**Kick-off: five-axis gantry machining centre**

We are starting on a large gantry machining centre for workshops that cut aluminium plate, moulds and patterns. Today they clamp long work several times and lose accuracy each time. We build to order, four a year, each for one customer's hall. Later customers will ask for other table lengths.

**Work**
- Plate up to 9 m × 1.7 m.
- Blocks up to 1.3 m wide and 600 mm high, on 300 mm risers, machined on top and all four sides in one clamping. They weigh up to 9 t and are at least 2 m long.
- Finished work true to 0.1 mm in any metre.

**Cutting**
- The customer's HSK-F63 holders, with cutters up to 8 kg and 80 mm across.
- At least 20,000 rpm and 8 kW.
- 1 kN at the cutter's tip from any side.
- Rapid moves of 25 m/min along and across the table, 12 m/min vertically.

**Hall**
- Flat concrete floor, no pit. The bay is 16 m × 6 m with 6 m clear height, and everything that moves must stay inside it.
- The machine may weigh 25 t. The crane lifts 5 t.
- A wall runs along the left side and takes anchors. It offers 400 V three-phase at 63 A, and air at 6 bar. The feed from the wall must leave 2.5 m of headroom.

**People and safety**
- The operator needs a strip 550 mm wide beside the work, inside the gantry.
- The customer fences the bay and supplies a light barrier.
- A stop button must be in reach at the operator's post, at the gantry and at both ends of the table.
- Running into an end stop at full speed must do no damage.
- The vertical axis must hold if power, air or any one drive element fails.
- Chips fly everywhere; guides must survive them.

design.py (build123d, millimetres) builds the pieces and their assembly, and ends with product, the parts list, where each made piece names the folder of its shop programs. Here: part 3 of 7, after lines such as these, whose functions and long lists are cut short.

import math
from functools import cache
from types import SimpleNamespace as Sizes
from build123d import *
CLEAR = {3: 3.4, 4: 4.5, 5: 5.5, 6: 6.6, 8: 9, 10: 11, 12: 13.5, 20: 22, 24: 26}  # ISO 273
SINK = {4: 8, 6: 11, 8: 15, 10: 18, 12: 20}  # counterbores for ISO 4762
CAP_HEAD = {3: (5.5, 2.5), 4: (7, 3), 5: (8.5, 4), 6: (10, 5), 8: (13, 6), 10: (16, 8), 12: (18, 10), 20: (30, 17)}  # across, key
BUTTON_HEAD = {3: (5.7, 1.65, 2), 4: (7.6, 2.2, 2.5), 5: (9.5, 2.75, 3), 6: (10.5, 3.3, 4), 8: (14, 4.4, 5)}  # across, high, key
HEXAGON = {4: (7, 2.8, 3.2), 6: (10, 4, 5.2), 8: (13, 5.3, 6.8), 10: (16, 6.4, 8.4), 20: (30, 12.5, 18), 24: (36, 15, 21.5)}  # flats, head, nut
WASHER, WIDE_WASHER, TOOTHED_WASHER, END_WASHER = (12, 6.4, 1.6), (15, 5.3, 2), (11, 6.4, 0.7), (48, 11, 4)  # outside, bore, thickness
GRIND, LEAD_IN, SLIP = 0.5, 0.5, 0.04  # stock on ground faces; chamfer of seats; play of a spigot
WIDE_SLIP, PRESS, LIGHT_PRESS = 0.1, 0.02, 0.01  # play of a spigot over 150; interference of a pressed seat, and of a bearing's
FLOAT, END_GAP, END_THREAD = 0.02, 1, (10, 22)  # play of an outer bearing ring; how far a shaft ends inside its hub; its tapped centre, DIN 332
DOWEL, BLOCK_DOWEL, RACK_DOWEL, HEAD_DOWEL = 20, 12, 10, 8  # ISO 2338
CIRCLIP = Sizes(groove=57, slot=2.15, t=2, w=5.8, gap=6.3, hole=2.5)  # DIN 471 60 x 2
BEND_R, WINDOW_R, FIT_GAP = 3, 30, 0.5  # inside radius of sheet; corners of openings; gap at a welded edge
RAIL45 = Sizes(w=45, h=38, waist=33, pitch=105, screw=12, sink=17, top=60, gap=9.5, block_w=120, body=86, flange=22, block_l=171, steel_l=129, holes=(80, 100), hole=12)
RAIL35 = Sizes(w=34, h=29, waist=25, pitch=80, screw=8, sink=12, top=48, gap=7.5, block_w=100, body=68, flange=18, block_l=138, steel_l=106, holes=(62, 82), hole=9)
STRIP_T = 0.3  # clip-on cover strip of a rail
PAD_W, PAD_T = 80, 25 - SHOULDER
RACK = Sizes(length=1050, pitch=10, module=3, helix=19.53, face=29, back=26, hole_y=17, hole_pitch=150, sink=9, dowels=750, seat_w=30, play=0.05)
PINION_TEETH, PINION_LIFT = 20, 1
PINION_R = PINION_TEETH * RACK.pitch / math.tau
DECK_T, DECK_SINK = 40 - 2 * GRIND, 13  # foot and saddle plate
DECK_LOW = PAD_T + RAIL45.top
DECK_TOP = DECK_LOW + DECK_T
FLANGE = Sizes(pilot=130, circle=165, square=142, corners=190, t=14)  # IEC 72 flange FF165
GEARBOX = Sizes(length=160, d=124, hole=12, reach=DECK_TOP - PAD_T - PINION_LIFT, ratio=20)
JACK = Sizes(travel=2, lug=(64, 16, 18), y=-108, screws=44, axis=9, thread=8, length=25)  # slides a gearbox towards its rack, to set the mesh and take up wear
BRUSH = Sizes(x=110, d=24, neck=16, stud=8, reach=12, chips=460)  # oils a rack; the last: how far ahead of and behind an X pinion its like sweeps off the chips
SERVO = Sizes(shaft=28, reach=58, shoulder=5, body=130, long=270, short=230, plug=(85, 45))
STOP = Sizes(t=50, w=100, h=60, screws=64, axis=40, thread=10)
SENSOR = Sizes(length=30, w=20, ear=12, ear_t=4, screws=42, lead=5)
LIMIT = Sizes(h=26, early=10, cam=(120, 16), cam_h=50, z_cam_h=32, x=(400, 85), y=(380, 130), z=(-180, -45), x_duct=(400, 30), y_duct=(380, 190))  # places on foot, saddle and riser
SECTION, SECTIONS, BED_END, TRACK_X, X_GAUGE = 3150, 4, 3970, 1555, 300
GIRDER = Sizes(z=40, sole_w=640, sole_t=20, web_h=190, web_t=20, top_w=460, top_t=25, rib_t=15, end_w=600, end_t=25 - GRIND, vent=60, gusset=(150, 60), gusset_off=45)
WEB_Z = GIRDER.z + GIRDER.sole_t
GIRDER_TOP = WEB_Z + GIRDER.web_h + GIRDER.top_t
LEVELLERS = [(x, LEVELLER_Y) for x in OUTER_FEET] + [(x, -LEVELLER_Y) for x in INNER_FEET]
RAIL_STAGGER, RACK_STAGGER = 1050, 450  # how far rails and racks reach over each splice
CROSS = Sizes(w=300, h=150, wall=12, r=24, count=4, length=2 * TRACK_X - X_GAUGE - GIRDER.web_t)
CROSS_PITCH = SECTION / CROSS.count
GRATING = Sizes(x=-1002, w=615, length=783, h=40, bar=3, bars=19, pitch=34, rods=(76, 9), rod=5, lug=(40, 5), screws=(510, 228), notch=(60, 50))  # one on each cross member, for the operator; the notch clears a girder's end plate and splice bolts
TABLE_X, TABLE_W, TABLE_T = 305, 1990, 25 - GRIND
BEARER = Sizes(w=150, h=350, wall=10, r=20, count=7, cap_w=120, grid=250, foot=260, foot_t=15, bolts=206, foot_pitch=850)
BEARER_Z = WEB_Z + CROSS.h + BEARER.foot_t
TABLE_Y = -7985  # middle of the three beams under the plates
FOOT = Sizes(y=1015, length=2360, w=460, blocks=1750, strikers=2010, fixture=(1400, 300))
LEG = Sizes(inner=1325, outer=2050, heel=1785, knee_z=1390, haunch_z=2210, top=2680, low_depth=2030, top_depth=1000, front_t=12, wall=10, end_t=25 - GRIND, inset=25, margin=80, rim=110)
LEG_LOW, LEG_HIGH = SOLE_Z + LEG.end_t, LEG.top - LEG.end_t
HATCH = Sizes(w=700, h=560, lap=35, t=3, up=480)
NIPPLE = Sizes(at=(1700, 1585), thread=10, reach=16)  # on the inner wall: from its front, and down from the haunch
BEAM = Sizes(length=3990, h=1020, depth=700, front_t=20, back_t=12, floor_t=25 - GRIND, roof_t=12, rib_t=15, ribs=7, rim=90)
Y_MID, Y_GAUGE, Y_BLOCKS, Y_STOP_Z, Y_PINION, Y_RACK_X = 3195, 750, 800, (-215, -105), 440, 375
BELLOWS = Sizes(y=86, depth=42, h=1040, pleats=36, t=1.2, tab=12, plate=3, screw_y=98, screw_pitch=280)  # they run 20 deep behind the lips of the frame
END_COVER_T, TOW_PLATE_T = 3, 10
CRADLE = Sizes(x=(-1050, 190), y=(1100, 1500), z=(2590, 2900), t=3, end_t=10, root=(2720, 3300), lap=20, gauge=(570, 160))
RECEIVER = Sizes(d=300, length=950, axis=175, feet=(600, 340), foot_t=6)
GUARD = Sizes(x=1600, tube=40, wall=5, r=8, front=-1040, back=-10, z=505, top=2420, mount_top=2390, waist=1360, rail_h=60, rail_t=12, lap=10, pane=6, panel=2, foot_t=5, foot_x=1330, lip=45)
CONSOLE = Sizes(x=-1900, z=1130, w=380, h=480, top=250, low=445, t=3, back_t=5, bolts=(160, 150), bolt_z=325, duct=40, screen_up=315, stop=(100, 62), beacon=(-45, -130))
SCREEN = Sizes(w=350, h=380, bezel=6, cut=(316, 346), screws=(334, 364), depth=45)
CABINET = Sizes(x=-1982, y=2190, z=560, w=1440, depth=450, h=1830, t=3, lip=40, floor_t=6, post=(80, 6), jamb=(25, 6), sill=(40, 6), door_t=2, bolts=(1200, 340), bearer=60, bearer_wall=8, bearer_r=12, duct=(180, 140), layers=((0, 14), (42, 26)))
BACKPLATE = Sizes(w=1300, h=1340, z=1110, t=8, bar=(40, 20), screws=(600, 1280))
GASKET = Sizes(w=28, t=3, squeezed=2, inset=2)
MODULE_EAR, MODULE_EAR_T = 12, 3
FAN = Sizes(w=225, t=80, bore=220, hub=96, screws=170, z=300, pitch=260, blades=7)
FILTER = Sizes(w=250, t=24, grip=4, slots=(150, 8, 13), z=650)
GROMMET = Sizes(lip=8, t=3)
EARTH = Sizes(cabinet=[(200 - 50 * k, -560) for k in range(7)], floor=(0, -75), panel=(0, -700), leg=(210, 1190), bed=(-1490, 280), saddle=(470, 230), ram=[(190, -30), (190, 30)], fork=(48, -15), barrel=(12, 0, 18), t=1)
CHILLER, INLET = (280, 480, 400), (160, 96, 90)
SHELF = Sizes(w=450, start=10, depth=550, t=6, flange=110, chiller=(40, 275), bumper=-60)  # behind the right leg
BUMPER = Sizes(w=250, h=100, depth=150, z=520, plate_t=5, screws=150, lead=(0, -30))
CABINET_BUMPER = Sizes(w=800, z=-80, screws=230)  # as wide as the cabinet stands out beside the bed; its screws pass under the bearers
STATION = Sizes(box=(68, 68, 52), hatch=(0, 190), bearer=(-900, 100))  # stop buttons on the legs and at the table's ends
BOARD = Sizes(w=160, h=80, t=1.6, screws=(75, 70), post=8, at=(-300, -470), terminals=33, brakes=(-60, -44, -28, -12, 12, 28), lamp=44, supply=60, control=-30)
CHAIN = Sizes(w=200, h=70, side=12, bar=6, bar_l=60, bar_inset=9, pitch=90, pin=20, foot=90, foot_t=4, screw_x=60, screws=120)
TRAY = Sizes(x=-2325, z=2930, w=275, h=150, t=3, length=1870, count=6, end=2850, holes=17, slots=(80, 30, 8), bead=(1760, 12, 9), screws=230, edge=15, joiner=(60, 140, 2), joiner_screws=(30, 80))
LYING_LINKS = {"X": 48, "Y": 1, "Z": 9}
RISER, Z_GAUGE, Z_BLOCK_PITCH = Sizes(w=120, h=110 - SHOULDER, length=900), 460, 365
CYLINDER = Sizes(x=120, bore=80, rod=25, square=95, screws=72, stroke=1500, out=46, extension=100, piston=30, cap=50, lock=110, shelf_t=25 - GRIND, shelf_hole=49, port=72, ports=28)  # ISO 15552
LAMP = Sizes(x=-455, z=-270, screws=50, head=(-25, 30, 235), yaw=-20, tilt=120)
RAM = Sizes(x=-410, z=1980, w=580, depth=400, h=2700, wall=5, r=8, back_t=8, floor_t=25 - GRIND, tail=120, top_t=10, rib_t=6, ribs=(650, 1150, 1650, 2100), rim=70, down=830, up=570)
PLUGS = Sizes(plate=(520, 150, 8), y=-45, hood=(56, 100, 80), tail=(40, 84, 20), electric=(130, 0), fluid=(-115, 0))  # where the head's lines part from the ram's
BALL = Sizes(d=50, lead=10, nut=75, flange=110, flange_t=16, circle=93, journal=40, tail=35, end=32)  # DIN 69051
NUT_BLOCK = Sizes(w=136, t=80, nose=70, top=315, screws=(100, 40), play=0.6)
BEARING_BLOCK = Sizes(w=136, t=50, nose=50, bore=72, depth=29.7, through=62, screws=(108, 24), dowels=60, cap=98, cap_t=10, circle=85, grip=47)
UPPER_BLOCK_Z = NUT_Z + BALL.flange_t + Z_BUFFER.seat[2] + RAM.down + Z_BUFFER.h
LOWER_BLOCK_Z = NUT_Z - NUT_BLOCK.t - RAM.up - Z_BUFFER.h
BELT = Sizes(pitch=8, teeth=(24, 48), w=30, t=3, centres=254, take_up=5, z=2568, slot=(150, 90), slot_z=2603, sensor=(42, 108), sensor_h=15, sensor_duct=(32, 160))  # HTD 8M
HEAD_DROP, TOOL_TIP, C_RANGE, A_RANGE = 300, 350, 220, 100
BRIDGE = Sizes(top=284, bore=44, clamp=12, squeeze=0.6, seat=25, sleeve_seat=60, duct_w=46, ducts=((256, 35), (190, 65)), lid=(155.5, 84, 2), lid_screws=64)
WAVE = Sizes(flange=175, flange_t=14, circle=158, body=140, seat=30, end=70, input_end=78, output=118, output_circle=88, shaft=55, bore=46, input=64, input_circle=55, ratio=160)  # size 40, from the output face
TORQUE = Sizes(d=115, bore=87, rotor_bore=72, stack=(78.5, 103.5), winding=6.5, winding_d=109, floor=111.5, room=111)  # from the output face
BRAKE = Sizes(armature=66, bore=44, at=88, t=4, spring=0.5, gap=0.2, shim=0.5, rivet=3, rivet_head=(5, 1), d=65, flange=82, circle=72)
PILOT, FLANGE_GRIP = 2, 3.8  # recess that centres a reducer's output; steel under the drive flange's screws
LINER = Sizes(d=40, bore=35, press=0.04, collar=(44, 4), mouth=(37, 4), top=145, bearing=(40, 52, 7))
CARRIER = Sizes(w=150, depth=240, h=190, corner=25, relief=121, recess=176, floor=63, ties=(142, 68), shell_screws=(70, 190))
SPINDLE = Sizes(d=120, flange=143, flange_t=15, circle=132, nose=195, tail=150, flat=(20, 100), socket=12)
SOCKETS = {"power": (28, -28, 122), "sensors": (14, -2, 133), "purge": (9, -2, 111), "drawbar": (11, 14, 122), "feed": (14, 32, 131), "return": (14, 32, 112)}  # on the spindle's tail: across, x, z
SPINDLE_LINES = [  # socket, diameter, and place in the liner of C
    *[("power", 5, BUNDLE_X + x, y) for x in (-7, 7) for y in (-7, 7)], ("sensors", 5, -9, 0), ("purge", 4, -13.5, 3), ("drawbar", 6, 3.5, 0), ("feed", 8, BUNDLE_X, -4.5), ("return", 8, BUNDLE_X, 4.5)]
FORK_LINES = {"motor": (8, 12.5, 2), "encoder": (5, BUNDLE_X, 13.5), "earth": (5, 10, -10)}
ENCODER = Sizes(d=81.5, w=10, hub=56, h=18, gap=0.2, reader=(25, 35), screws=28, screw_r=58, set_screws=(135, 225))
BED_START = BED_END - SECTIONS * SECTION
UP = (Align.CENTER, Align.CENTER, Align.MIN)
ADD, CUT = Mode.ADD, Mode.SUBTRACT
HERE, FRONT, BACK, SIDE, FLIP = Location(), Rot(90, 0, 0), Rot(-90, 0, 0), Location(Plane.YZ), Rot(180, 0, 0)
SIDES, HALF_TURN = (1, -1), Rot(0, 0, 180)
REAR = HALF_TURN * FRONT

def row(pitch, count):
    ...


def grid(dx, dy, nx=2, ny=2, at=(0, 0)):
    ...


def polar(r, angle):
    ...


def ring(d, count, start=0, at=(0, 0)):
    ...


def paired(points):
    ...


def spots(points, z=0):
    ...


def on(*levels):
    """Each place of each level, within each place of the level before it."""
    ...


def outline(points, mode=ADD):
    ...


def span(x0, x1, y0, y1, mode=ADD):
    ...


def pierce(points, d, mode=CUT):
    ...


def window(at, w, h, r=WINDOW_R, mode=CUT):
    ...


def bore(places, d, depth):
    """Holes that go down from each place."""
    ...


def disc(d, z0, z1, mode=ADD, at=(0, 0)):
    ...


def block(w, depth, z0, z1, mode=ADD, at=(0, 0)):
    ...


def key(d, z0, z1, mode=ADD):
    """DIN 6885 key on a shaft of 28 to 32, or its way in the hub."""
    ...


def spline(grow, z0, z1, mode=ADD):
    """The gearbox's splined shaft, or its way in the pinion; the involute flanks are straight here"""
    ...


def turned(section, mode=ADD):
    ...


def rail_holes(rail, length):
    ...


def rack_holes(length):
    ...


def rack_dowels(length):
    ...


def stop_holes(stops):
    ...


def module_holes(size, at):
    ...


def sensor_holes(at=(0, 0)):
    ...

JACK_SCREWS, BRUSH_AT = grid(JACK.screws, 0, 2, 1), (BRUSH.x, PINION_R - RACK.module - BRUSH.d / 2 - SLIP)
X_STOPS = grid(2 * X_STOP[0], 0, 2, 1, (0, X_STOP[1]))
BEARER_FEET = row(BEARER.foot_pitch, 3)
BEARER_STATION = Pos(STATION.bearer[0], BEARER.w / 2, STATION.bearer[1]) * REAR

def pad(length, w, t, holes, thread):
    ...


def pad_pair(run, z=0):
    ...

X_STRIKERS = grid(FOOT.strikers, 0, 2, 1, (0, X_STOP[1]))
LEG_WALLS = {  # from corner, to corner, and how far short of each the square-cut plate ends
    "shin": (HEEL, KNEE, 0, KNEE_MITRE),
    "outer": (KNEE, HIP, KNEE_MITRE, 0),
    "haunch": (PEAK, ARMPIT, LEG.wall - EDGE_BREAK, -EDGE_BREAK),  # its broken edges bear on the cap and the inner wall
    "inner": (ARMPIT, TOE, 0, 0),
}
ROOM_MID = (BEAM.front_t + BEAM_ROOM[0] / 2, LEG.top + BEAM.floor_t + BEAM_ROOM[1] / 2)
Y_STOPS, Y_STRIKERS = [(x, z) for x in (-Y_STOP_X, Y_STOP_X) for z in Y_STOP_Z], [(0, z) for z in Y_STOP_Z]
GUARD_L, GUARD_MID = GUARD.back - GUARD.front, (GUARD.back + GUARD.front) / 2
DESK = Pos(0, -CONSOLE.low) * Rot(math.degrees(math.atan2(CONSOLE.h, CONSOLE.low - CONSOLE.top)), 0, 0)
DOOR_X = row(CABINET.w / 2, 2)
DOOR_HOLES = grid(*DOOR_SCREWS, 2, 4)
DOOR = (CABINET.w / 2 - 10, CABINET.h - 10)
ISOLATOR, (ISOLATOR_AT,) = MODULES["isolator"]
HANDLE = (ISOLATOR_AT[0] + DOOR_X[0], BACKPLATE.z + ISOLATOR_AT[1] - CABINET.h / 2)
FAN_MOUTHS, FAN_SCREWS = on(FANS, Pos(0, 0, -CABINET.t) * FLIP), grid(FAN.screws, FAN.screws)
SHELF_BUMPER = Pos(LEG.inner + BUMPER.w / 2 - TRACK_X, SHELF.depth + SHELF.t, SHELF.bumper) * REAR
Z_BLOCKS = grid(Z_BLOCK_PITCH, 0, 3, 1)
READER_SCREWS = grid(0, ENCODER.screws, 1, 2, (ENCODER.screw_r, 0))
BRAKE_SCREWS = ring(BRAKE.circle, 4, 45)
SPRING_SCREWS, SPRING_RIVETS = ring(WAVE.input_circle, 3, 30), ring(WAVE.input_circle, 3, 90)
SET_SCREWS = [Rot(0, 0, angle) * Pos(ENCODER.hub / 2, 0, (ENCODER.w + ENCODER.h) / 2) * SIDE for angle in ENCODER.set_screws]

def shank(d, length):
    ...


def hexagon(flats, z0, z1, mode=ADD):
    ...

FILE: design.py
@cache
def make_fastener(standard):
    """A screw, nut or dowel by its name, such as ISO4762 M8x30."""
    kind, size = standard.split()
    d, *length = (float(n) for n in size.lstrip("M").split("x"))
    with BuildPart() as part:
        if kind == "ISO4762":
            across, flats = CAP_HEAD[d]
            turned([(0, 0), (across / 2, 0), (across / 2, 0.9 * d), (0.44 * across, d), (0, d)])
            hexagon(flats, 0.45 * d, d, CUT)
        elif kind == "ISO7380":
            across, high, flats = BUTTON_HEAD[d]
            turned([(0, 0), (across / 2, 0), (across / 2, 0.15 * high), (0.42 * across, 0.55 * high), (0.3 * across, high), (0, high)])
            hexagon(flats, 0.4 * high, high, CUT)
        elif kind == "ISO4017":
            hexagon(HEXAGON[d][0], 0, HEXAGON[d][1])
        elif kind == "ISO4032":
            hexagon(HEXAGON[d][0], 0, HEXAGON[d][2])
            disc(d, 0, HEXAGON[d][2], CUT)
        elif kind == "ISO2338":
            disc(d, 0, *length)
            chamfer(part.edges().filter_by(GeomType.CIRCLE), d / 10)
        elif kind == "ISO4026":
            shank(d, *length)
            hexagon(d / 2, -d / 2, 0, CUT)
        if kind in ("ISO4762", "ISO7380", "ISO4017"):
            shank(d, *length)
    return part.part


def make_ring(d, inside, w):
    with BuildPart() as part:
        disc(d, 0, w)
        disc(inside, 0, w, CUT)
    return part.part


def make_bearing_inner(inside, d, w):
    """The inner ring, with the room of its balls and cage."""
    with BuildPart() as inner:
        disc(inside + 0.33 * (d - inside), 0, w)
        disc(inside + 0.8 * (d - inside) - 0.1, 0.2 * w, 0.8 * w)
        disc(inside, 0, w, CUT)
    return inner.part


def make_bearing_outer(inside, d, w):
    """The outer ring, with the groove in which the balls run."""
    with BuildPart() as outer:
        disc(d, 0, w)
        disc(inside + 0.67 * (d - inside), 0, w, CUT)
        disc(inside + 0.8 * (d - inside), 0.2 * w - 0.05, 0.8 * w + 0.05, CUT)
    return outer.part


def make_circlip():
    c = CIRCLIP
    with BuildPart() as clip:
        add(make_ring(c.groove + 2 * c.w, c.groove, c.t))
        block(c.gap, c.groove, 0, c.t, CUT, (0, -c.groove / 2))
        bore(spots(paired([polar((c.groove + c.w) / 2, -79)]), c.t), c.hole, c.t)
    return clip.part


def make_lip_seal(inside, d, w):
    """As fitted; the free lip is 2 smaller and the rubber rim 0.4 larger"""
    a, b = inside / 2, d / 2
    with BuildPart() as seal:
        turned([(a + 1, 0), (b, 0), (b, w), (b - 2, w), (b - 2, 2), (a + 3, 2), (a + 3, w - 1), (a, w - 2), (a, w - 3)])
    return seal.part


def make_leveller():
    with BuildPart() as foot:
        turned([(0, 0), (60, 0), (60, 12), (45, 16), (0, 16)])
        disc(24, 16, 100)
    return foot.part


def make_grating(end=0):
    """end: -1 or 1 where the near or far corner beside the girder is cut out."""
    g = GRATING
    with BuildPart() as grating:
        with BuildSketch():
            with Locations(*grid(g.pitch, 0, g.bars, 1)):
                Rectangle(g.bar, g.length)
            with Locations(*grid(0, g.length - g.bar, 1, 2)):
                Rectangle(g.w, g.bar)
        extrude(amount=g.h)
        for y in row(*g.rods):
            block(g.w, g.rod, g.h - g.rod, g.h, at=(0, y))
        for place in grid(*g.screws):
            block(g.pitch, g.lug[0], 0, g.lug[1], at=place)
        bore(spots(grid(*g.screws), g.lug[1]), CLEAR[8], g.lug[1])
        if end:
            block(2 * g.notch[0], 2 * g.notch[1], 0, g.h, CUT, (-g.w / 2, end * g.length / 2))
    return grating.part


def make_buffer(size):
    with BuildPart() as buffer:
        disc(size.d, 0, size.h)
        fillet(buffer.edges().group_by(Axis.Z)[-1], size.d / 10)
        shank(size.stud, size.reach)
    return buffer.part


def make_rack_brush():
    """The bristles are drawn as the rack's teeth bend them"""
    tip = DECK_LOW - PAD_T - PINION_LIFT
    with BuildPart() as brush:
        hexagon(BRUSH.neck, 0, tip - RACK.face)
        disc(BRUSH.d, tip - RACK.face, tip)
        shank(BRUSH.stud, BRUSH.reach)
    return brush.part


def make_nipple():
    with BuildPart() as nipple:
        hexagon(17, 0, 6)
        turned([(0, 6), (4, 6), (2.4, 10), (3.3, 12), (2, 15), (0, 15)])
        shank(NIPPLE.thread, NIPPLE.reach)
    return nipple.part


def make_tube_plug():
    with BuildPart() as plug:
        with BuildSketch():
            RectangleRounded(GUARD.tube, GUARD.tube, GUARD.r)
        extrude(amount=4)
        with BuildSketch():
            RectangleRounded(GUARD.tube - 2 * GUARD.wall, GUARD.tube - 2 * GUARD.wall, GUARD.r - GUARD.wall)
        extrude(amount=-14)
        block(24, 24, -14, 0, CUT)
    return plug.part


def make_board_post():
    with BuildPart() as post:
        hexagon(5.5, 0, BOARD.post)
        shank(3, 6)
        disc(3, 2, BOARD.post, CUT)
    return post.part


# ---- Guides and drives, as sold
def rail_section(rail, h, play=0):
    w, waist = rail.w / 2 + play, rail.waist / 2 + play
    half = [(w, 0), (w, 0.45 * rail.h + play), (waist, 0.58 * rail.h + play), (waist, 0.68 * rail.h - play), (w, 0.8 * rail.h - play), (w, h + play)]
    with BuildSketch(Plane.YZ) as section:
        outline(half + [(-y, z) for y, z in half[::-1]])
    return section.sketch


def make_rail(rail, length, strip=0):
    with BuildPart() as bar:
        extrude(rail_section(rail, rail.h - strip), length / 2, both=True)
        with Locations(*spots(rail_holes(rail, length), rail.h)):
            CounterBoreHole(CLEAR[rail.screw] / 2, SINK[rail.screw] / 2, rail.sink)
    return bar.part


def make_rail_strip():
    top, length = RAIL45.h, SECTIONS * SECTION
    with BuildPart() as strip:
        block(length, RAIL45.w + 2 * STRIP_T, top - 3, top)
        block(length, RAIL45.w, top - 3, top - STRIP_T, CUT)
    return strip.part


def make_rail_block(rail):
    with BuildPart() as carriage:
        block(rail.steel_l, rail.body, rail.gap, rail.top)
        block(rail.steel_l, rail.block_w, rail.top - rail.flange, rail.top)
        block(rail.block_l, rail.body - 2, rail.gap, rail.top - 3)  # ball returns and wipers
        extrude(rail_section(rail, rail.h, 0.05), rail.block_l, both=True, mode=CUT)
        block(rail.block_l, rail.w + 1, rail.h - 3.5, rail.h + 0.05, CUT)
        bore(spots(grid(*rail.holes), rail.top), rail.hole, rail.flange)
    return carriage.part


HELIX_SLOPE = math.tan(math.radians(RACK.helix))
PRESSURE = math.atan(math.tan(math.radians(20)) / math.cos(math.radians(RACK.helix)))  # in the plane of the pinion


def make_rack():
    """Pitch line on the x axis, teeth towards -y."""
    tip, root = -RACK.module, 1.25 * RACK.module
    half = lambda y: RACK.pitch / 4 + y * math.tan(PRESSURE)
    teeth = [p for x in row(RACK.pitch, RACK.length // RACK.pitch) for p in ((x - half(root), root), (x - half(tip), tip), (x + half(tip), tip), (x + half(root), root))]
    end, lean = RACK.length / 2, Vector(HELIX_SLOPE, 0, 1) * RACK.face
    with BuildPart() as rack:
        with BuildSketch(Plane((-lean.X / 2, 0, 0))):
            outline([(-end, root), *teeth, (end, root), (end, RACK.back), (-end, RACK.back)])
        extrude(amount=lean.length, dir=lean)
        with Locations(*on(Pos(0, RACK.hole_y), spots(rack_holes(RACK.length), RACK.face))):
            CounterBoreHole(CLEAR[8] / 2, SINK[8] / 2, RACK.sink)
        bore(on(Pos(0, RACK.hole_y), spots(rack_dowels(RACK.length), RACK.face)), RACK_DOWEL, RACK.face)
    return rack.part


def make_pinion():
    """Involute helical teeth; one points to +y at half the rack's height."""
    base, tip, root = PINION_R * math.cos(PRESSURE), PINION_R + RACK.module, PINION_R - 1.25 * RACK.module
    involute = lambda a: math.tan(a) - a
    half = lambda r: math.degrees((RACK.pitch / 2 - RACK.play) / (2 * PINION_R) + involute(PRESSURE) - involute(math.acos(base / r)))
    twist = math.degrees(HELIX_SLOPE / PINION_R)
    step = 360 / PINION_TEETH
    with BuildSketch() as face:
        with BuildLine():
            for k in range(PINION_TEETH):
                at = 90 + twist * (RACK.face / 2 - PINION_LIFT) + k * step
                for side in (-1, 1):
                    ThreePointArc(*[polar(r, at + side * half(r)) for r in (base, PINION_R, tip)])
                Line(polar(tip, at - half(tip)), polar(tip, at + half(tip)))
                Polyline(polar(base, at + half(base)), polar(root, at + half(base)), polar(root, at + step - half(base)), polar(base, at + step - half(base)))
        make_face()
    with BuildPart() as pinion:
        add(Solid.extrude_linear_with_rotation(face.face(), (0, 0, 0), (0, 0, RACK.face), -twist * RACK.face))
        spline(0, 0, RACK.face, CUT)
    return pinion.part


def square_flange(z0, z1, turn, hole):
    with BuildSketch(Plane.XY.offset(z0)) as face:
        Rectangle(FLANGE.square, FLANGE.square, rotation=turn)
        Circle(FLANGE.corners / 2, mode=Mode.INTERSECT)
        pierce(ring(FLANGE.circle, 4, 45 + turn), hole)
    extrude(face.sketch, z1 - z0)


def make_gearbox():
    """The output flange seats on z = 0; the motor sits on top."""
    top = GEARBOX.length
    with BuildPart() as case:
        square_flange(0, FLANGE.t, 45, GEARBOX.hole)
        disc(FLANGE.pilot - SLIP, -30, 0)
        disc(80, -55, -30)
        disc(GEARBOX.d, 0, top)
        square_flange(top - 20, top, 0, 10)
        for d, z0, z1 in ((45.1, -55, 0), (100.4, 0, top - 70), (50.1, top - 70, top), (FLANGE.pilot, top - 5, top)):
            disc(d, z0, z1, CUT)
    return case.part


def make_gearbox_output():
    end = RACK.face - GEARBOX.reach
    with BuildPart() as shaft:
        disc(100, 0.1, 70)  # planet carriers
        disc(45, end, 1)
        spline(PRESS, END_GAP - GEARBOX.reach, end)
        bore([Pos(0, 0, END_GAP - GEARBOX.reach) * FLIP], *END_THREAD)
    return shaft.part


def make_gearbox_input():
    top = GEARBOX.length
    with BuildPart() as hub:
        disc(100, 70.2, top - 70.1)
        disc(50, top - 71, top - 8)
        disc(SERVO.shaft, top - SERVO.reach - 2, top, CUT)
        key(SERVO.shaft, top - SERVO.reach - 2, top, CUT)
    return hub.part


def make_servo(length):
    """The flange seats on z = 0, the shaft points down, the keyed socket looks to +y."""
    with BuildPart() as case:
        with BuildSketch() as face:
            Rectangle(SERVO.body, SERVO.body)
            chamfer(face.vertices(), 30)
        extrude(amount=length - 20)
        disc(100, 0, length)  # encoder
        square_flange(0, FLANGE.t, 0, CLEAR[10])
        disc(FLANGE.pilot - SLIP, -3.5, 0)
        with Locations(Pos(0, 0, length - SERVO.plug[1]) * BACK):
            Cylinder(14, SERVO.plug[0], align=UP)
        disc(30.1, -4, 30, CUT)
        disc(71, 30, length - 70, CUT)
    return case.part


def make_servo_rotor(length):
    with BuildPart() as rotor:
        disc(70, 30.1, length - 70.1)
        disc(30, -SERVO.shoulder, 31)
        disc(SERVO.shaft, -SERVO.reach, 0)
        bore([Pos(0, 0, -SERVO.reach) * FLIP], *END_THREAD)
        key(SERVO.shaft, 4 - SERVO.reach, -22)
    return rotor.part


SCREW_SHOULDER = UPPER_BLOCK_Z + BEARING_BLOCK.t - BEARING_BLOCK.depth
SCREW_TAIL = LOWER_BLOCK_Z - BEARING_BLOCK.t / 2
THRUST_BEARING, TAIL_BEARING = (BALL.journal, BEARING_BLOCK.bore, 15), (BALL.tail, BEARING_BLOCK.bore, 17)
PULLEY_R = [teeth * BELT.pitch / math.tau - 0.7 for teeth in BELT.teeth]
PULLEY_RIM = 4
PULLEY_TOP, THRUST_TOP, TAIL_END = BELT.z + BELT.w + PULLEY_RIM, SCREW_SHOULDER + 2 * THRUST_BEARING[2], SCREW_TAIL - TAIL_BEARING[2]


def make_ball_screw():
    low, high = BELT.z - PULLEY_RIM, PULLEY_TOP - END_GAP
    with BuildPart() as screw:
        disc(BALL.d, SCREW_TAIL, SCREW_SHOULDER)
        disc(BALL.tail + LIGHT_PRESS, TAIL_END + END_GAP, SCREW_TAIL)
        disc(BALL.journal + LIGHT_PRESS, SCREW_SHOULDER, SCREW_SHOULDER + 50)
        disc(BALL.journal - 2, SCREW_SHOULDER, low)
        disc(BALL.end + PRESS, low, high)
        key(BALL.end, low + 3, high - 3)
        bore([Pos(0, 0, high), Pos(0, 0, TAIL_END + END_GAP) * FLIP], *END_THREAD)
    return screw.part


def make_ball_nut():
    with BuildPart() as nut:
        disc(BALL.nut - SLIP, -NUT_BLOCK.t, 0)
        disc(BALL.flange, 0, BALL.flange_t)
        disc(BALL.d + 0.2, -NUT_BLOCK.t, BALL.flange_t, CUT)
        bore(spots(ring(BALL.circle, 6), BALL.flange_t), CLEAR[10], BALL.flange_t)
    return nut.part


def make_lock_nut():
    with BuildPart() as nut:
        add(make_ring(58, BALL.journal, 18))
        with PolarLocations(29, 4):
            Box(5, 6, 18, align=UP, mode=CUT)
    return nut.part


def make_pulley(which, shaft, hub_end):
    """Only the motor's pulley has flanges."""
    r = PULLEY_R[which]
    rim = shaft + 16 if which else 2 * r + 6
    with BuildPart() as pulley:
        with BuildSketch():
            Circle(r)
            pierce(ring(2 * r - 1.6, BELT.teeth[which]), 5.2)
        extrude(amount=BELT.w / 2 + 1, both=True)
        disc(rim, -BELT.w / 2 - PULLEY_RIM, -BELT.w / 2 - 1)
        disc(rim, BELT.w / 2 + 1, BELT.w / 2 + PULLEY_RIM)
        disc(shaft + 16, 0, hub_end)
        disc(shaft, -BELT.w, hub_end, CUT)
        key(shaft, -BELT.w, hub_end + BELT.w, CUT)
    return pulley.part


def make_belt():
    """Round the motor's pulley at the origin and the screw's at +y; its teeth are left off"""
    lean = math.degrees(math.asin((PULLEY_R[1] - PULLEY_R[0]) / BELT.centres))
    with BuildPart() as belt:
        for grow, mode in ((BELT.t, ADD), (0, CUT)):
            small = [polar(PULLEY_R[0] + grow, a) for a in (180 + lean, 270, -lean)]
            large = [Vector(0, BELT.centres) + polar(PULLEY_R[1] + grow, a) for a in (-lean, 90, 180 + lean)]
            with BuildSketch():
                with BuildLine():
                    ThreePointArc(*small)
                    Line(small[2], large[0])
                    ThreePointArc(*large)
                    Line(large[2], small[0])
                make_face()
            extrude(amount=BELT.w / 2, both=True, mode=mode)
    return belt.part


CYLINDER_Z = Y_MID - RISER.length / 2 + CYLINDER.shelf_t
PISTON_TOP = CYLINDER.out + CYLINDER.extension + CYLINDER.lock + CYLINDER.cap + CYLINDER.stroke + CYLINDER.piston  # the piston stays 49 or more from its caps, past the buffers' stroke


def make_cylinder():
    """It stands on its rod lock, which springs shut without air and then holds the ram without screw, belt or motor."""
    c = CYLINDER
    floor, roof = c.lock + c.cap, c.lock + c.cap + c.stroke + c.piston
    with BuildPart() as barrel:
        with BuildSketch():
            RectangleRounded(c.square - 5, c.square - 5, 25)
        extrude(amount=roof)
        block(c.square, c.square, 0, floor)
        block(c.square, c.square, roof, roof + c.cap)
        for x, top in zip(row(c.ports, 2), (c.lock + c.cap / 2, c.lock / 2)):  # push-in elbows of the cylinder and the lock
            block(16, 36, top - 20, top, at=(x, c.port - 10))
        disc(45, -20, 0)
        disc(c.bore, floor, roof, CUT)
        disc(c.rod + 0.1, -20, floor, CUT)
        bore(on(spots(grid(c.screws, c.screws)), FLIP), 10, 18)
    return barrel.part


def make_cylinder_rod():
    with BuildPart() as rod:
        disc(CYLINDER.rod, 0, PISTON_TOP)
        disc(CYLINDER.bore - 0.2, PISTON_TOP - CYLINDER.piston, PISTON_TOP)
        shank(20, 48)
    return rod.part


def make_wave_housing():
    with BuildPart() as case:
        disc(WAVE.body - SLIP, PILOT + 1, WAVE.end - LEAD_IN)
        disc(WAVE.flange, WAVE.seat - WAVE.flange_t, WAVE.seat)
        bore(spots(ring(WAVE.circle, 12, 15), WAVE.seat), CLEAR[6], WAVE.flange_t)
        disc(WAVE.output + 0.4, 0, 28, CUT)
        disc(WAVE.shaft + 0.4, 0, WAVE.end, CUT)
    return case.part


def make_wave_output():
    with BuildPart() as output:
        add(make_ring(WAVE.output - SLIP, WAVE.shaft + 0.9, 27.8))
        bore(on(spots(ring(WAVE.output_circle, 12)), FLIP), 6, 10)
    return output.part


def make_wave_generator():
    with BuildPart() as shaft:
        disc(WAVE.shaft, 1, WAVE.input_end)
        disc(WAVE.input - SLIP, WAVE.end - 0.3, WAVE.input_end)
        disc(WAVE.bore, 0, WAVE.input_end, CUT)
        bore(spots(ring(WAVE.input_circle, 6), WAVE.input_end), 4, 7)
    return shaft.part


def make_torque_stator():
    low, high = TORQUE.stack
    with BuildPart() as stator:
        disc(TORQUE.winding_d, low - TORQUE.winding, high + TORQUE.winding)
        disc(TORQUE.bore + 3, low - TORQUE.winding, high + TORQUE.winding, CUT)
        with BuildSketch(Plane.XY.offset(low)):
            Circle((TORQUE.d - SLIP) / 2)
            pierce([(0, 0)], TORQUE.bore)
            with PolarLocations(TORQUE.bore / 2, 24):
                Rectangle(2.4, 1.2, mode=CUT)
        extrude(amount=high - low)
    return stator.part


def make_brake_magnet():
    with BuildPart() as magnet:
        disc(BRAKE.d, BRAKE.at + BRAKE.t + BRAKE.gap, TORQUE.floor)
        disc(BRAKE.flange, TORQUE.floor - BRAKE.t, TORQUE.floor)
        disc(BRAKE.bore, 0, TORQUE.floor, CUT)
        bore(spots(BRAKE_SCREWS, TORQUE.floor), 4, BRAKE.t)
    return magnet.part


def make_brake_spring():
    """A flat ring, screwed to the hub at three places and riveted to the armature at the three between.
    It carries the torque, bends to let the magnet pull the armature across the air gap, and draws it back on to the hub's face."""
    with BuildPart() as spring:
        add(make_ring(BRAKE.armature, BRAKE.bore, BRAKE.spring))
        bore(spots(SPRING_SCREWS, BRAKE.spring), CLEAR[3], BRAKE.spring)
        bore(spots(SPRING_RIVETS, BRAKE.spring), BRAKE.rivet, BRAKE.spring)
    return spring.part


def make_brake_armature():
    head, high = BRAKE.rivet_head
    with BuildPart() as armature:
        add(make_ring(BRAKE.armature, BRAKE.bore, BRAKE.t))
        bore(spots(SPRING_SCREWS, BRAKE.t), CLEAR[6], BRAKE.t)  # clear of the heads of the spring's screws
        for at in SPRING_RIVETS:
            disc(BRAKE.rivet, -BRAKE.spring, 0, at=at)
            disc(head, -BRAKE.spring - high, -BRAKE.spring, at=at)
    return armature.part


def make_encoder_ring():
    with BuildPart() as scale:
        disc(ENCODER.d, 0, ENCODER.w)
        disc(ENCODER.hub, 0, ENCODER.h)
        disc(LINER.d + LIGHT_PRESS + FLOAT, 0, ENCODER.h, CUT)
        bore(SET_SCREWS, 4, ENCODER.hub / 4)
    return scale.part


def make_encoder_reader():
    with BuildPart() as reader:
        block(*ENCODER.reader, 0, ENCODER.w, at=((ENCODER.d + ENCODER.reader[0]) / 2 + ENCODER.gap, 0))
        bore(spots(READER_SCREWS, ENCODER.w), CLEAR[3], ENCODER.w)
    return reader.part


GAUGE_LINE = -SPINDLE.nose - 2
HSK_TAPER = [(0, 0), (19, 0), (17.75, 25), (0, 25)]  # HSK-F63, DIN 69893-6
HSK = Sizes(bore=26, undercut=32, shoulder=15, slope=30, floor=-10)  # the hollow shank with its clamping shoulder, DIN 69893-6
GRIPPER = Sizes(d=25, wall=2, claw=31, tip=5, crest=11, root=85, top=95, fingers=6, slit=4, grip=0.03, stem=12)  # the spindle's clamping set


def make_spindle_housing():
    under = -CARRIER.h / 2
    with BuildPart() as case:
        disc(SPINDLE.d - SLIP, -SPINDLE.nose, SPINDLE.tail)
        chamfer(case.edges().filter_by(GeomType.CIRCLE), 10)
        disc(SPINDLE.flange, under - SPINDLE.flange_t, under)
        bore(spots(ring(SPINDLE.circle, 6, 30), under), CLEAR[6], SPINDLE.flange_t)
        disc(63.1, -SPINDLE.nose, 90, CUT)
        disc(73, -90, 50, CUT)
        block(SPINDLE.d, SPINDLE.d, SPINDLE.flat[1], SPINDLE.tail, CUT, (0, SPINDLE.flat[0] + SPINDLE.d / 2))
        for d, x, z in SOCKETS.values():  # keyed M23 and M12 sockets, and push-in unions
            with Locations(Pos(x, SPINDLE.flat[0], z) * BACK):
                disc(d, 0, SPINDLE.socket)
    return case.part


def hsk_shoulder(d, lift=0):
    """The point (r, z) of the shank's clamping shoulder at a diameter."""
    return d / 2, HSK.shoulder + lift - (d - HSK.bore) / 2 * math.tan(math.radians(HSK.slope))


def make_spindle_shaft():
    with BuildPart() as shaft:
        disc(63, GAUGE_LINE, 89.9)
        disc(72, -89.9, 49.9)
        turned([(r, GAUGE_LINE + z) for r, z in HSK_TAPER], CUT)
        disc(HSK.undercut, GAUGE_LINE, GAUGE_LINE + GRIPPER.root, CUT)
        disc(GRIPPER.d, GAUGE_LINE, GAUGE_LINE + GRIPPER.top, CUT)
    return shaft.part


def make_spindle_collet():
    """Drawn spread: its claws bear on the shank's shoulder, and pull taper and flange tight. Released, they spring in and clear the shank's bore."""
    g, inside = GRIPPER, GRIPPER.d / 2 - GRIPPER.wall
    with BuildPart() as collet:
        turned([(inside, g.tip), (g.d / 2, g.tip), (g.claw / 2, g.crest), hsk_shoulder(g.claw, g.grip), hsk_shoulder(g.d, g.grip), (g.d / 2, g.top), (inside, g.top)])
        with Locations((0, 0, g.tip)), PolarLocations(g.d / 2, g.fingers):
            Box(g.d / 2, g.slit, g.root - g.tip, align=UP, mode=CUT)
    return collet.part

def make_drawbar():
    """Its disc springs pull the cone up into the collet; air pushes it down to release the tool."""
    g = GRIPPER
    with BuildPart() as bar:
        turned([(0, 0), (g.d / 2 - g.wall, 0), (g.d / 2 - g.wall, g.crest - g.wall), (g.stem / 2, HSK.shoulder), (g.stem / 2, g.top), (0, g.top)])
    return bar.part


def make_tool_holder():
    """From the gauge line, with its face mill."""
    tip = -TOOL_TIP - GAUGE_LINE
    with BuildPart() as holder:
        turned([(0, tip + 3), (28, tip + 3), (30, tip), (40, tip), (40, tip + 18), (33, tip + 45), (31.5, -22), (27.5, -20), (27.5, -16), (31.5, -14), (31.5, 0), (0, 0)])
        turned(HSK_TAPER)
        turned([(0, HSK.floor), (HSK.undercut / 2, HSK.floor), hsk_shoulder(HSK.undercut), hsk_shoulder(HSK.bore), (HSK.bore / 2, HSK_TAPER[-1][1]), HSK_TAPER[-1]], CUT)
        with Locations((0, 0, tip)), PolarLocations(38, 5):
            Cylinder(9, 24, align=UP, mode=CUT)  # chip rooms
    return holder.part


# ---- Covers and chains, as sold
def make_bellows(length):
    """The end tabs lie at the back, so that the screws of the end plates stay open to the front."""
    folds, t, back = 2 * BELLOWS.pleats, BELLOWS.t, BELLOWS.depth / 2
    zigzag = [(k * (length - t) / folds, BELLOWS.depth * (0.5 - k % 2)) for k in range(folds + 1)]
    with BuildPart() as bellows:
        with BuildSketch():
            outline([(0, back - 3 * t), *[(x + t / 2, y - 3 * t) for x, y in zigzag[1:-1]], (length, back), *zigzag[::-1]])
            span(length - t, length, back - BELLOWS.tab, back + 1)
            span(0, t, back - BELLOWS.tab, back + 1)
        extrude(amount=BELLOWS.h / 2, both=True)
    return bellows.part


@cache
def whole_chain(r, fixed, moving):
    """The loop bulges to +x about the origin; the fixed run lies at -y, the moving run at +y."""
    length = fixed + math.pi * r + moving
    count = round(length / CHAIN.pitch)
    along = lambda s: Vector(s, -r) if s < 0 else Vector(math.pi * r - s, r) if s > math.pi * r else Vector(polar(r, math.degrees(s / r) - 90))
    pins = [along(k * length / count - fixed) for k in range(count + 1)]
    links = [(Pos((a + b) / 2) * Rot(0, 0, math.degrees(math.atan2((b - a).Y, (b - a).X))), (b - a).length) for a, b in zip(pins, pins[1:])]
    edge = lambda side: [(at * Pos(x, side * y)).position for at, l in links for x, y in ((10 - l / 2, CHAIN.h / 2 - 12), (16 - l / 2, CHAIN.h / 2), (l / 2 - 16, CHAIN.h / 2), (l / 2 - 10, CHAIN.h / 2 - 12))]
    with BuildPart() as chain:
        for z in (-CHAIN.w / 2, CHAIN.w / 2 - CHAIN.side):
            with BuildSketch(Plane.XY.offset(z)):
                outline(edge(-1) + edge(1)[::-1])
                pierce([pins[0], pins[-1]], CHAIN.h - 10, ADD)
                pierce(pins, CHAIN.pin + 0.2)
            extrude(amount=CHAIN.side)
        with BuildSketch():
            with Locations(*[at * Pos(0, y) for at, _ in links for y in row(CHAIN.h - CHAIN.bar - 2 * CHAIN.bar_inset, 2)]):
                Rectangle(CHAIN.bar_l, CHAIN.bar)
        extrude(amount=CHAIN.w / 2 - CHAIN.side, both=True)
    return chain.part, pins


def make_chain(axis, mode):
    _, r, fixed, moving = CHAINS[axis]
    whole, pins = whole_chain(r, fixed, moving)
    pin = pins[LYING_LINKS[axis]]
    inner = Vector(min(pin.X, 0), 0)
    outer = inner + 3 * (pin - inner)
    with BuildPart() as links:
        add(whole)
        with BuildSketch():
            outline([(-2 * fixed, 0), (-2 * fixed, outer.Y), (outer.X, outer.Y), (inner.X, 0)])
        extrude(amount=CHAIN.w, both=True, mode=mode)
    return links.part


def make_chain_bracket():
    half = CHAIN.w / 2 - CHAIN.side - 0.2
    with BuildPart() as bracket:
        block(CHAIN.foot, CHAIN.foot_t, -half, half, at=(-CHAIN.foot / 2, (CHAIN.foot_t - CHAIN.h) / 2))
        with BuildSketch(Plane.XY.offset(half)):
            outline([(-CHAIN.foot, -CHAIN.h / 2), (0, -CHAIN.h / 2), (15, -15), (15, 15), (-20, 15)])
        extrude(amount=-3)
        disc(CHAIN.pin, half, CHAIN.w / 2)
        mirror(about=Plane.XY)
        bore(BRACKET_SCREWS, CLEAR[8], CHAIN.foot_t)
        for z in row(14, 12):  # comb, to which the lines are tied
            block(24, CHAIN.foot_t, z - 2, z + 2, CUT, (-CHAIN.foot, (CHAIN.foot_t - CHAIN.h) / 2))
    return bracket.part


BRACKET_SCREWS = [Pos(-CHAIN.screw_x, CHAIN.foot_t - CHAIN.h / 2, z) * BACK for z in row(CHAIN.screws, 2)]


# ---- Electrical and air units, as sold
def make_module(size):
    """A housed unit with two fixing ears, vent slots and a row of terminals."""
    w, h, depth = size
    with BuildPart() as unit:
        block(w, h, 0, depth)
        chamfer(unit.edges().group_by(Axis.Z)[-1], 3)
        block(0.6 * w, h + 2 * MODULE_EAR, 0, MODULE_EAR_T)
        bore(spots(module_holes(size, (0, 0)), MODULE_EAR_T), CLEAR[5], MODULE_EAR_T)
        for y in row(h / 10, 4):
            block(0.7 * w, 3, depth - 2, depth, CUT, (0, y + h / 5))
        block(0.7 * w, h / 8, depth - 8, depth, CUT, (0, -h / 3))
    return unit.part


def make_isolator():
    reach = CABINET.depth - CABINET.t - BACKPLATE.bar[1] - BACKPLATE.t
    with BuildPart() as switch:
        add(make_module(ISOLATOR))
        block(8, 8, ISOLATOR[2], reach)  # shaft to the handle
    return switch.part


def make_isolator_handle():
    with BuildPart() as handle:
        block(66, 66, 0, 12)
        block(60, 16, 12, 36)
        fillet(handle.edges().filter_by(Axis.Z), 6)
        disc(22, -13, 0)
        block(8.4, 8.4, -13, 4, CUT)
    return handle.part


def make_fan():
    with BuildPart() as fan:
        with BuildSketch():
            RectangleRounded(FAN.w, FAN.w, 6)
            pierce([(0, 0)], FAN.bore)
            pierce(FAN_SCREWS, 4)
        extrude(amount=FAN.t)
        disc(FAN.hub, 3, FAN.t)
        block(FAN.w, 5, FAN.t - 4, FAN.t)
        with Locations((0, 0, FAN.t / 2 - 2)), PolarLocations(0.33 * FAN.w, FAN.blades):
            Box(0.28 * FAN.w, 0.6 * FAN.t, 2, rotation=(50, 0, 0))
    return fan.part


def make_air_filter():
    """A louvred housing; the mat that lies behind the louvres is left out"""
    length, w, count = FILTER.slots
    with BuildPart() as housing:
        block(FILTER.w, FILTER.w, 0, FILTER.t)
        chamfer(housing.edges().group_by(Axis.Z)[-1], FILTER.grip)
        disc(FAN.bore, 0, FILTER.t - FILTER.grip, CUT)
        for y in row(1.5 * w, count):
            block(length, w, 0, FILTER.t, CUT, (0, y))
        with Locations(*spots(FAN_SCREWS, FILTER.t)):
            CounterBoreHole(CLEAR[4] / 2, SINK[6] / 2, FILTER.t - FILTER.grip)
    return housing.part


def make_panel_gasket():
    with BuildPart() as gasket:
        with BuildSketch():
            RectangleRounded(*(size - 2 * GASKET.inset for size in DOOR), 6)
            Rectangle(*(size - 2 * (GASKET.inset + GASKET.w) for size in DOOR), mode=CUT)
            pierce(DOOR_HOLES, CLEAR[6])
        extrude(amount=-GASKET.t)
    return gasket.part


def make_cable_entry():
    """Its foam lips close round the cables; they are drawn as the thickest spreads them"""
    w, h = (size - GROMMET.t for size in CABINET.duct)
    with BuildPart() as entry:
        add(make_grommet_strip(*CABINET.duct, WINDOW_R, CABINET.t))
        with BuildSketch():
            RectangleRounded(w, h, WINDOW_R)
            for layer, slit in CABINET.layers:
                window((0, layer), w - 2 * GROMMET.t, slit, GROMMET.t)
        extrude(amount=CABINET.t / 2, both=True)
    return entry.part


def make_cable_clamp():
    with BuildPart() as clamp:
        with BuildSketch():
            Circle((BRIDGE.bore + BRIDGE.squeeze) / 2)
            for *_, d, x, y in (*SPINDLE_LINES, *FORK_LINES.values()):
                pierce([(x, y)], d)
        extrude(amount=BRIDGE.clamp)
    return clamp.part


def make_eared_box(size):
    w, h, depth = size
    with BuildPart() as box:
        block(w, h, 0, depth)
        fillet(box.edges().filter_by(Axis.Z), 6)
        block(0.6 * w, h + 2 * MODULE_EAR, 0, MODULE_EAR_T)
        bore(spots(module_holes(size, (0, 0)), MODULE_EAR_T), CLEAR[5], MODULE_EAR_T)
    return box.part


def make_connector():
    """Both halves, plugged together."""
    with BuildPart() as connector:
        add(make_eared_box(PLUGS.hood))
        block(*PLUGS.tail[:2], -PLUGS.tail[2], 0)
    return connector.part


def make_sensor(h):
    with BuildPart() as sensor:
        add(pad(SENSOR.length + 2 * SENSOR.ear, SENSOR.w, SENSOR.ear_t, sensor_holes(), CLEAR[5]))
        block(SENSOR.length, SENSOR.w, 0, h)
    return sensor.part


def make_bumper(w, screws):
    with BuildPart() as bumper:
        block(w, BUMPER.h, 0, BUMPER.depth)
        fillet(bumper.edges().group_by(Axis.Z)[-1].filter_by(Axis.X), BUMPER.h / 4)
        bore(on(spots(screws), FLIP), 6, 14)
    return bumper.part


def make_air_gauge():
    with BuildPart() as gauge:
        disc(63, 0, 25)
        disc(57, 23, 25, CUT)
        disc(22, -13, 0)
    return gauge.part


def make_round_grommet(d, wall):
    r, lip, t, half = d / 2, GROMMET.lip, GROMMET.t, wall / 2
    side = [(r, half), (r + lip, half), (r + lip, half + t), (r - t, half + t)]
    with BuildPart() as grommet:
        turned(side + [(x, -z) for x, z in side[::-1]])
    return grommet.part


def make_grommet_strip(w, h, r, wall):
    lip, t = GROMMET.lip, GROMMET.t
    with BuildPart() as grommet:
        for grow, reach, mode in ((lip, t, ADD), (lip, 0, CUT), (0, 0, ADD), (-t, t, CUT)):
            with BuildSketch():
                window((0, 0), w + 2 * grow, h + 2 * grow, r + grow, ADD)
            extrude(amount=wall / 2 + reach, both=True, mode=mode)
    return grommet.part


def make_earth_lug():
    x, y, top = EARTH.barrel
    with BuildPart() as lug:
        with BuildSketch():
            SlotCenterPoint((x / 2, y), (0, 0), WASHER[0])
            pierce([(0, 0)], WASHER[1])
        extrude(amount=EARTH.t)
        disc(7, 0, top, at=(x, y))
    return lug.part


def make_inlet():
    with BuildPart() as inlet:
        block(INLET[0], INLET[1], 0, INLET[2])
        fillet(inlet.edges().filter_by(Axis.Z), 8)
        block(40, CHAIN.screws + 24, 0, CHAIN.foot_t)
        bore(spots(grid(0, CHAIN.screws, 1, 2), CHAIN.foot_t), CLEAR[8], CHAIN.foot_t)
    return inlet.part


def make_receiver():
    r = RECEIVER
    with BuildPart() as tank:
        with Locations((0, 0, r.axis)):
            Cylinder(r.d / 2, r.length, rotation=(0, 90, 0))
        fillet(tank.edges().filter_by(GeomType.CIRCLE), r.d / 3)
        for x in row(r.feet[0], 2):
            block(50, r.feet[1] + 30, 0, r.foot_t, at=(x, 0))
            block(r.foot_t, r.d / 2, 0, r.axis / 2, at=(x, 0))
        bore(spots(grid(*r.feet), r.foot_t), CLEAR[8], r.foot_t)
    return tank.part


def make_panel_pc():
    with BuildPart() as case:
        block(SCREEN.w, SCREEN.h, 0, SCREEN.bezel)
        block(SCREEN.cut[0] - 4, SCREEN.cut[1] - 4, -SCREEN.depth, 0)
        fillet(case.edges().filter_by(Axis.Z), 4)
        block(*SCREEN.cut, SCREEN.bezel - 2, SCREEN.bezel, CUT)
        bore(spots(grid(*SCREEN.screws), SCREEN.bezel), CLEAR[3], SCREEN.bezel)
    return case.part


def make_pane(w, h, t):
    with BuildPart() as pane:
        block(w, h, 0, t)
    return pane.part


STOP_COLLAR = 11


def make_stop_button():
    with BuildPart() as body:
        disc(60, 0, 2)  # yellow ground
        disc(29.5, 0, STOP_COLLAR)
        disc(22, -13, 0)
        block(15, 15, -35, -13)
    return body.part


def make_stop_head():
    with BuildPart() as head:
        disc(40, 20, 39)
        fillet(head.edges().group_by(Axis.Z)[-1], 9)
        disc(18, STOP_COLLAR, 20)
    return head.part


def make_beacon():
    with BuildPart() as beacon:
        disc(120, 0, 90)
        fillet(beacon.edges().group_by(Axis.Z)[-1], 50)
        disc(22, -13, 0)
    return beacon.part


LAMP_HEAD = Pos(*LAMP.head) * Rot(0, LAMP.yaw, 0) * Rot(LAMP.tilt, 0, 0)
LAMP_GLASS, LAMP_DEPTH = (240, 180, 3), 140


def make_work_lamp():
    with BuildPart() as lamp:
        for z, w, h in ((-20, 150, 90), (40, 205, 145), (LAMP_DEPTH - 20, 255, 190)):
            with BuildSketch(Plane(LAMP_HEAD).offset(z)):
                RectangleRounded(w, h, 15)
        loft(ruled=True)
        with Locations(LAMP_HEAD):
            block(270, 205, LAMP_DEPTH - 20, LAMP_DEPTH)
            block(*LAMP_GLASS[:2], LAMP_DEPTH - LAMP_GLASS[2], LAMP_DEPTH, CUT)
            block(50, 50, -70, -20, at=(0, -20))  # terminal box
        block(80, 50, 0, 15)
        block(36, 30, 0, LAMP.head[2])
        bore(on(spots(grid(LAMP.screws, 0, 2, 1)), FLIP), 6, 12)
    return lamp.part


# ---- Where the links stand
def mirrored(place, t):
    """A flat plate on the right leg, and the same plate turned over on the left."""
    plane, across = Plane(place), lambda v: Vector(-v.X, v.Y, v.Z)
    return [place, Location(Plane(across(plane.origin + plane.z_dir * t), across(plane.x_dir), -across(plane.z_dir)))]


def wall_place(name):
    """A leg wall lies inside the leg's outline; its z points outward."""
    a, b = (Vector(x, 0, z) for x, z in LEG_WALLS[name][:2])
    return RIGHT_LEG * Location(Plane(a, (0, 1, 0), Vector(0, 1, 0).cross(b - a))) * Pos(0, 0, -LEG.wall)


def outward(place):
    """A place on the right side, and its like on the left, facing the other way."""
    return [place, mirrored(place, 0)[1] * Rot(0, 180, 0)]


def in_mesh(track, rack):
    """The turn that lays a pinion's tooth in a gap of its rack."""
    return Rot(0, 0, -math.degrees(((track.inverse() * rack).position.X + RACK.pitch / 2) % RACK.pitch / PINION_R))


def cams(travel):
    """How far the middles of an axis's two limit cams lie from its switch."""
    return [(end + side * (LIMIT.cam[0] / 2 - LIMIT.early), 0) for end, side in zip(travel, (-1, 1))]


SECTION_Y = [BED_START + SECTION * (k + 0.5) for k in range(SECTIONS)]
GIRDERS = [Pos(side * TRACK_X, y) * Rot(0, 0, -90 * side) for y in SECTION_Y for side in SIDES]
WEB_MID = WEB_Z + GIRDER.web_h / 2
GIRDER_GUSSETS = [Pos(x - math.copysign(GIRDER.gusset_off, x), 0, WEB_Z) * Rot(0, 0, 180 * (y < 0)) for x, y in LEVELLERS]
SPLICES = [Pos(side * TRACK_X, y + SECTION / 2, WEB_MID) * FRONT for y in SECTION_Y[:-1] for side in SIDES]
CROSS_Y = [y + dy for y in SECTION_Y for dy in row(CROSS_PITCH, CROSS.count)]
BEARER_Y = CROSS_Y[1 - 2 * BEARER.count::2]
BEARER_FOOT_PLACES = spots([(TABLE_X + x, y) for y in BEARER_Y for x in BEARER_FEET] + [(TABLE_X + x, y) for x in BEARER_FEET for y in CROSS_Y[:2]], WEB_Z + CROSS.h)
GRATINGS = spots([(GRATING.x, y) for y in CROSS_Y], WEB_Z + CROSS.h)
X_PADS = on(GIRDERS, spots(grid(0, X_GAUGE, 1, 2)), pad_pair(SECTION, GIRDER_TOP))
# The two rails of a girder are laid from opposite ends, so that no joint of rails or racks lies on a splice, or beside another.
RAIL_LINES = [Pos(side * TRACK_X + way * X_GAUGE / 2, (BED_START + BED_END) / 2, GIRDER_TOP + PAD_T) * Rot(0, 0, 90 * way) for side in SIDES for way in SIDES]
RAIL_LAY = {RAIL_STAGGER: [(RAIL_STAGGER - SECTIONS * SECTION) / 2], SECTION: [RAIL_STAGGER - SECTION / 2 + x for x in row(SECTION, SECTIONS - 1)], SECTION - RAIL_STAGGER: [(RAIL_STAGGER + (SECTIONS - 1) * SECTION) / 2]}
X_RAILS = {length: on(RAIL_LINES, [Pos(x, 0) for x in middles]) for length, middles in RAIL_LAY.items()}
RACK_RUN = spots(grid(RACK.length, 0, SECTION // RACK.length, 1, (0, PINION_R)), PAD_T)
RACK_DOWELS = on(Pos(0, RACK.hole_y), spots(rack_dowels(RACK.length), -16))
RIGHT_LEG = Pos(LEG.inner, 0, LEG_LOW)
HATCHES = outward(wall_place("shin") * Pos(FOOT.y, HATCH.up, LEG.wall))
BEAM_FACE = Pos(0, 0, Y_MID) * FRONT
BEAM_ENDS = [Pos(BEAM.length / 2, *ROOM_MID) * SIDE, Pos(-BEAM.length / 2 - TOW_PLATE_T, *ROOM_MID) * SIDE]
Y_RAILS = on(BEAM_FACE, spots(grid(0, Y_GAUGE, 1, 2), PAD_T))
X_RACKS = [rack for rack in on(GIRDERS, Pos(RACK_STAGGER, 0, GIRDER_TOP), RACK_RUN) if BED_START + RACK.length / 2 < rack.position.Y < BED_END - RACK.length / 2]
Y_RACKS, RACK_SEAT = on(BEAM_FACE, Pos(Y_RACK_X, 0), RACK_RUN), Pos(0, PINION_R + RACK.hole_y)
X_TRACKS = [Pos(side * TRACK_X, FOOT.y, GIRDER_TOP) * Rot(0, 0, -90 * side) for side in SIDES]
Y_TRACK = BEAM_FACE * Pos(RAM.x, 0)
GEARBOXES = on([*X_TRACKS, Y_TRACK * Pos(Y_PINION, 0)], Pos(0, 0, DECK_TOP))
PINION_SHAFTS = [place * in_mesh(place, rack) for place, rack in zip(GEARBOXES, (X_RACKS[0], X_RACKS[-1], Y_RACKS[0]))]
MOTORS = on(GEARBOXES, Pos(0, 0, GEARBOX.length))
JACK_LUGS, BRUSHES = on(GEARBOXES, Pos(0, JACK.y)), on(GEARBOXES, Pos(*BRUSH_AT, -DECK_T) * FLIP)
NIPPLES = outward(wall_place("inner") * Pos(*NIPPLE.at, LEG.wall))
facing_middle = lambda frame, at: frame * Pos(*at) * Rot(0, 0, 180 * (at[0] > 0))
X_STOP_PLACES = [facing_middle(GIRDERS[k] * Pos(0, 0, GIRDER_TOP), X_STOPS[end]) for k, end in ((0, 1), (1, 0), (-2, 0), (-1, 1))]
Y_STOP_PLACES = [facing_middle(BEAM_FACE, at) for at in Y_STOPS]
X_STRIKER_PLACES, Y_STRIKER_PLACES = on(X_TRACKS, spots(X_STRIKERS, DECK_LOW), FLIP), on(Y_TRACK, spots(Y_STRIKERS, DECK_LOW), FLIP)
STOP_SCREWS = spots(stop_holes([(0, 0)]), STOP.h - DECK_SINK)
TROUGH = Pos(sum(CRADLE.x) / 2, sum(CRADLE.y) / 2, CRADLE.z[0])
GAUGE_AT = TROUGH * Pos(CRADLE.gauge[0], (CRADLE.y[0] - CRADLE.y[1]) / 2, CRADLE.gauge[1]) * FRONT
GUARDS = [Pos(side * GUARD.x, GUARD_MID) * Rot(0, 0, 90 - 90 * side) for side in SIDES]
GUARD_MOUNTS = spots(paired([(GUARD.x - GUARD.tube, -GUARD.tube / 2)]))
GUARD_FACES = on(GUARDS, Pos(GUARD.tube / 2, 0, GUARD.waist) * SIDE)
CONSOLE_AT, CABINET_AT = Pos(CONSOLE.x, 0, CONSOLE.z), Pos(CABINET.x, CABINET.y, CABINET.z)
SCREEN_AT, BUTTON_AT, BEACON_AT = CONSOLE_AT * DESK * Pos(0, CONSOLE.screen_up), CONSOLE_AT * DESK * Pos(*CONSOLE.stop), CONSOLE_AT * Pos(*CONSOLE.beacon, CONSOLE.h)
BACKPLATE_AT = CABINET_AT * Pos(0, CABINET.t + BACKPLATE.bar[1] + BACKPLATE.t, BACKPLATE.z) * REAR
CABINET_PANELS = [CABINET_AT * Pos(x, CABINET.depth + GASKET.squeezed, CABINET.h / 2) * REAR for x in DOOR_X]
AIR_INLETS, AIR_OUTLETS = on(CABINET_AT, FAN_MOUTHS), on(CABINET_PANELS, Pos(0, FILTER.z, CABINET.door_t))
HANDLE_AT = CABINET_PANELS[0] * Pos(*HANDLE, CABINET.door_t)
SHELF_AT = Pos(TRACK_X, CABINET.y, CABINET.z - CABINET.floor_t - CABINET.bearer)
CHILLER_AT = SHELF_AT * Pos(*SHELF.chiller, SHELF.t)  # in the open, on the leg that has no cabinet
# The right leg passes the table at 25. A bumper leads it either way; it gives 100, and the portal stops from full speed in 50.
BUMPERS = [Pos(LEG.inner + BUMPER.w / 2, GUARD.front - BUMPER.plate_t, BUMPER.z) * FRONT, SHELF_AT * SHELF_BUMPER]
CABINET_BUMPERS = [CABINET_AT * Pos((CABINET_BUMPER.w - CABINET.w) / 2, CABINET.depth / 2 + side * ((CABINET.bolts[1] + CABINET.bearer) / 2 + BUMPER.plate_t), CABINET_BUMPER.z) * turn for side, turn in ((-1, FRONT), (1, REAR))]
BEARERS = [Pos(TABLE_X, y, BEARER_Z + BEARER.h / 2) for y in BEARER_Y]
TABLE_BEAMS = [Pos(TABLE_X + x, TABLE_Y, BEARER_Z + BEARER.h / 2) * Rot(0, 0, 90) for x in BEARER_FEET]
STATIONS = on(HATCHES, Pos(*STATION.hatch, HATCH.t)) + on([TABLE_BEAMS[0], BEARERS[-1]], BEARER_STATION)
BOARD_AT = BACKPLATE_AT * Pos(*BOARD.at)
BRACKET_Y = [TRAY.end - TRAY.length * k for k in range(TRAY.count + 1)]
TRAYS = [Pos(TRAY.x, y - TRAY.length / 2, TRAY.z) * Rot(0, 0, 90) for y in BRACKET_Y[:-1]]
JOINERS = [Pos(TRAY.x + TRAY.w / 2, y, TRAY.z + TRAY.h / 2) * SIDE for y in BRACKET_Y[1:-1]]
INLET_AT = TRAYS[-1] * Pos(-6 * TRAY.length / TRAY.holes, 0, TRAY.t)
SADDLE = Pos(RAM.x, -DECK_TOP, Y_MID)
Z_BLOCK_PLACES = [SADDLE * Pos(x, -RISER.h - RAIL35.top, z) * BACK * Rot(0, 0, 90) for x in row(Z_GAUGE, 2) for z, _ in Z_BLOCKS]
RISERS = on(SADDLE * FRONT, spots(grid(Z_GAUGE, 0, 2, 1)), Rot(0, 0, -90))
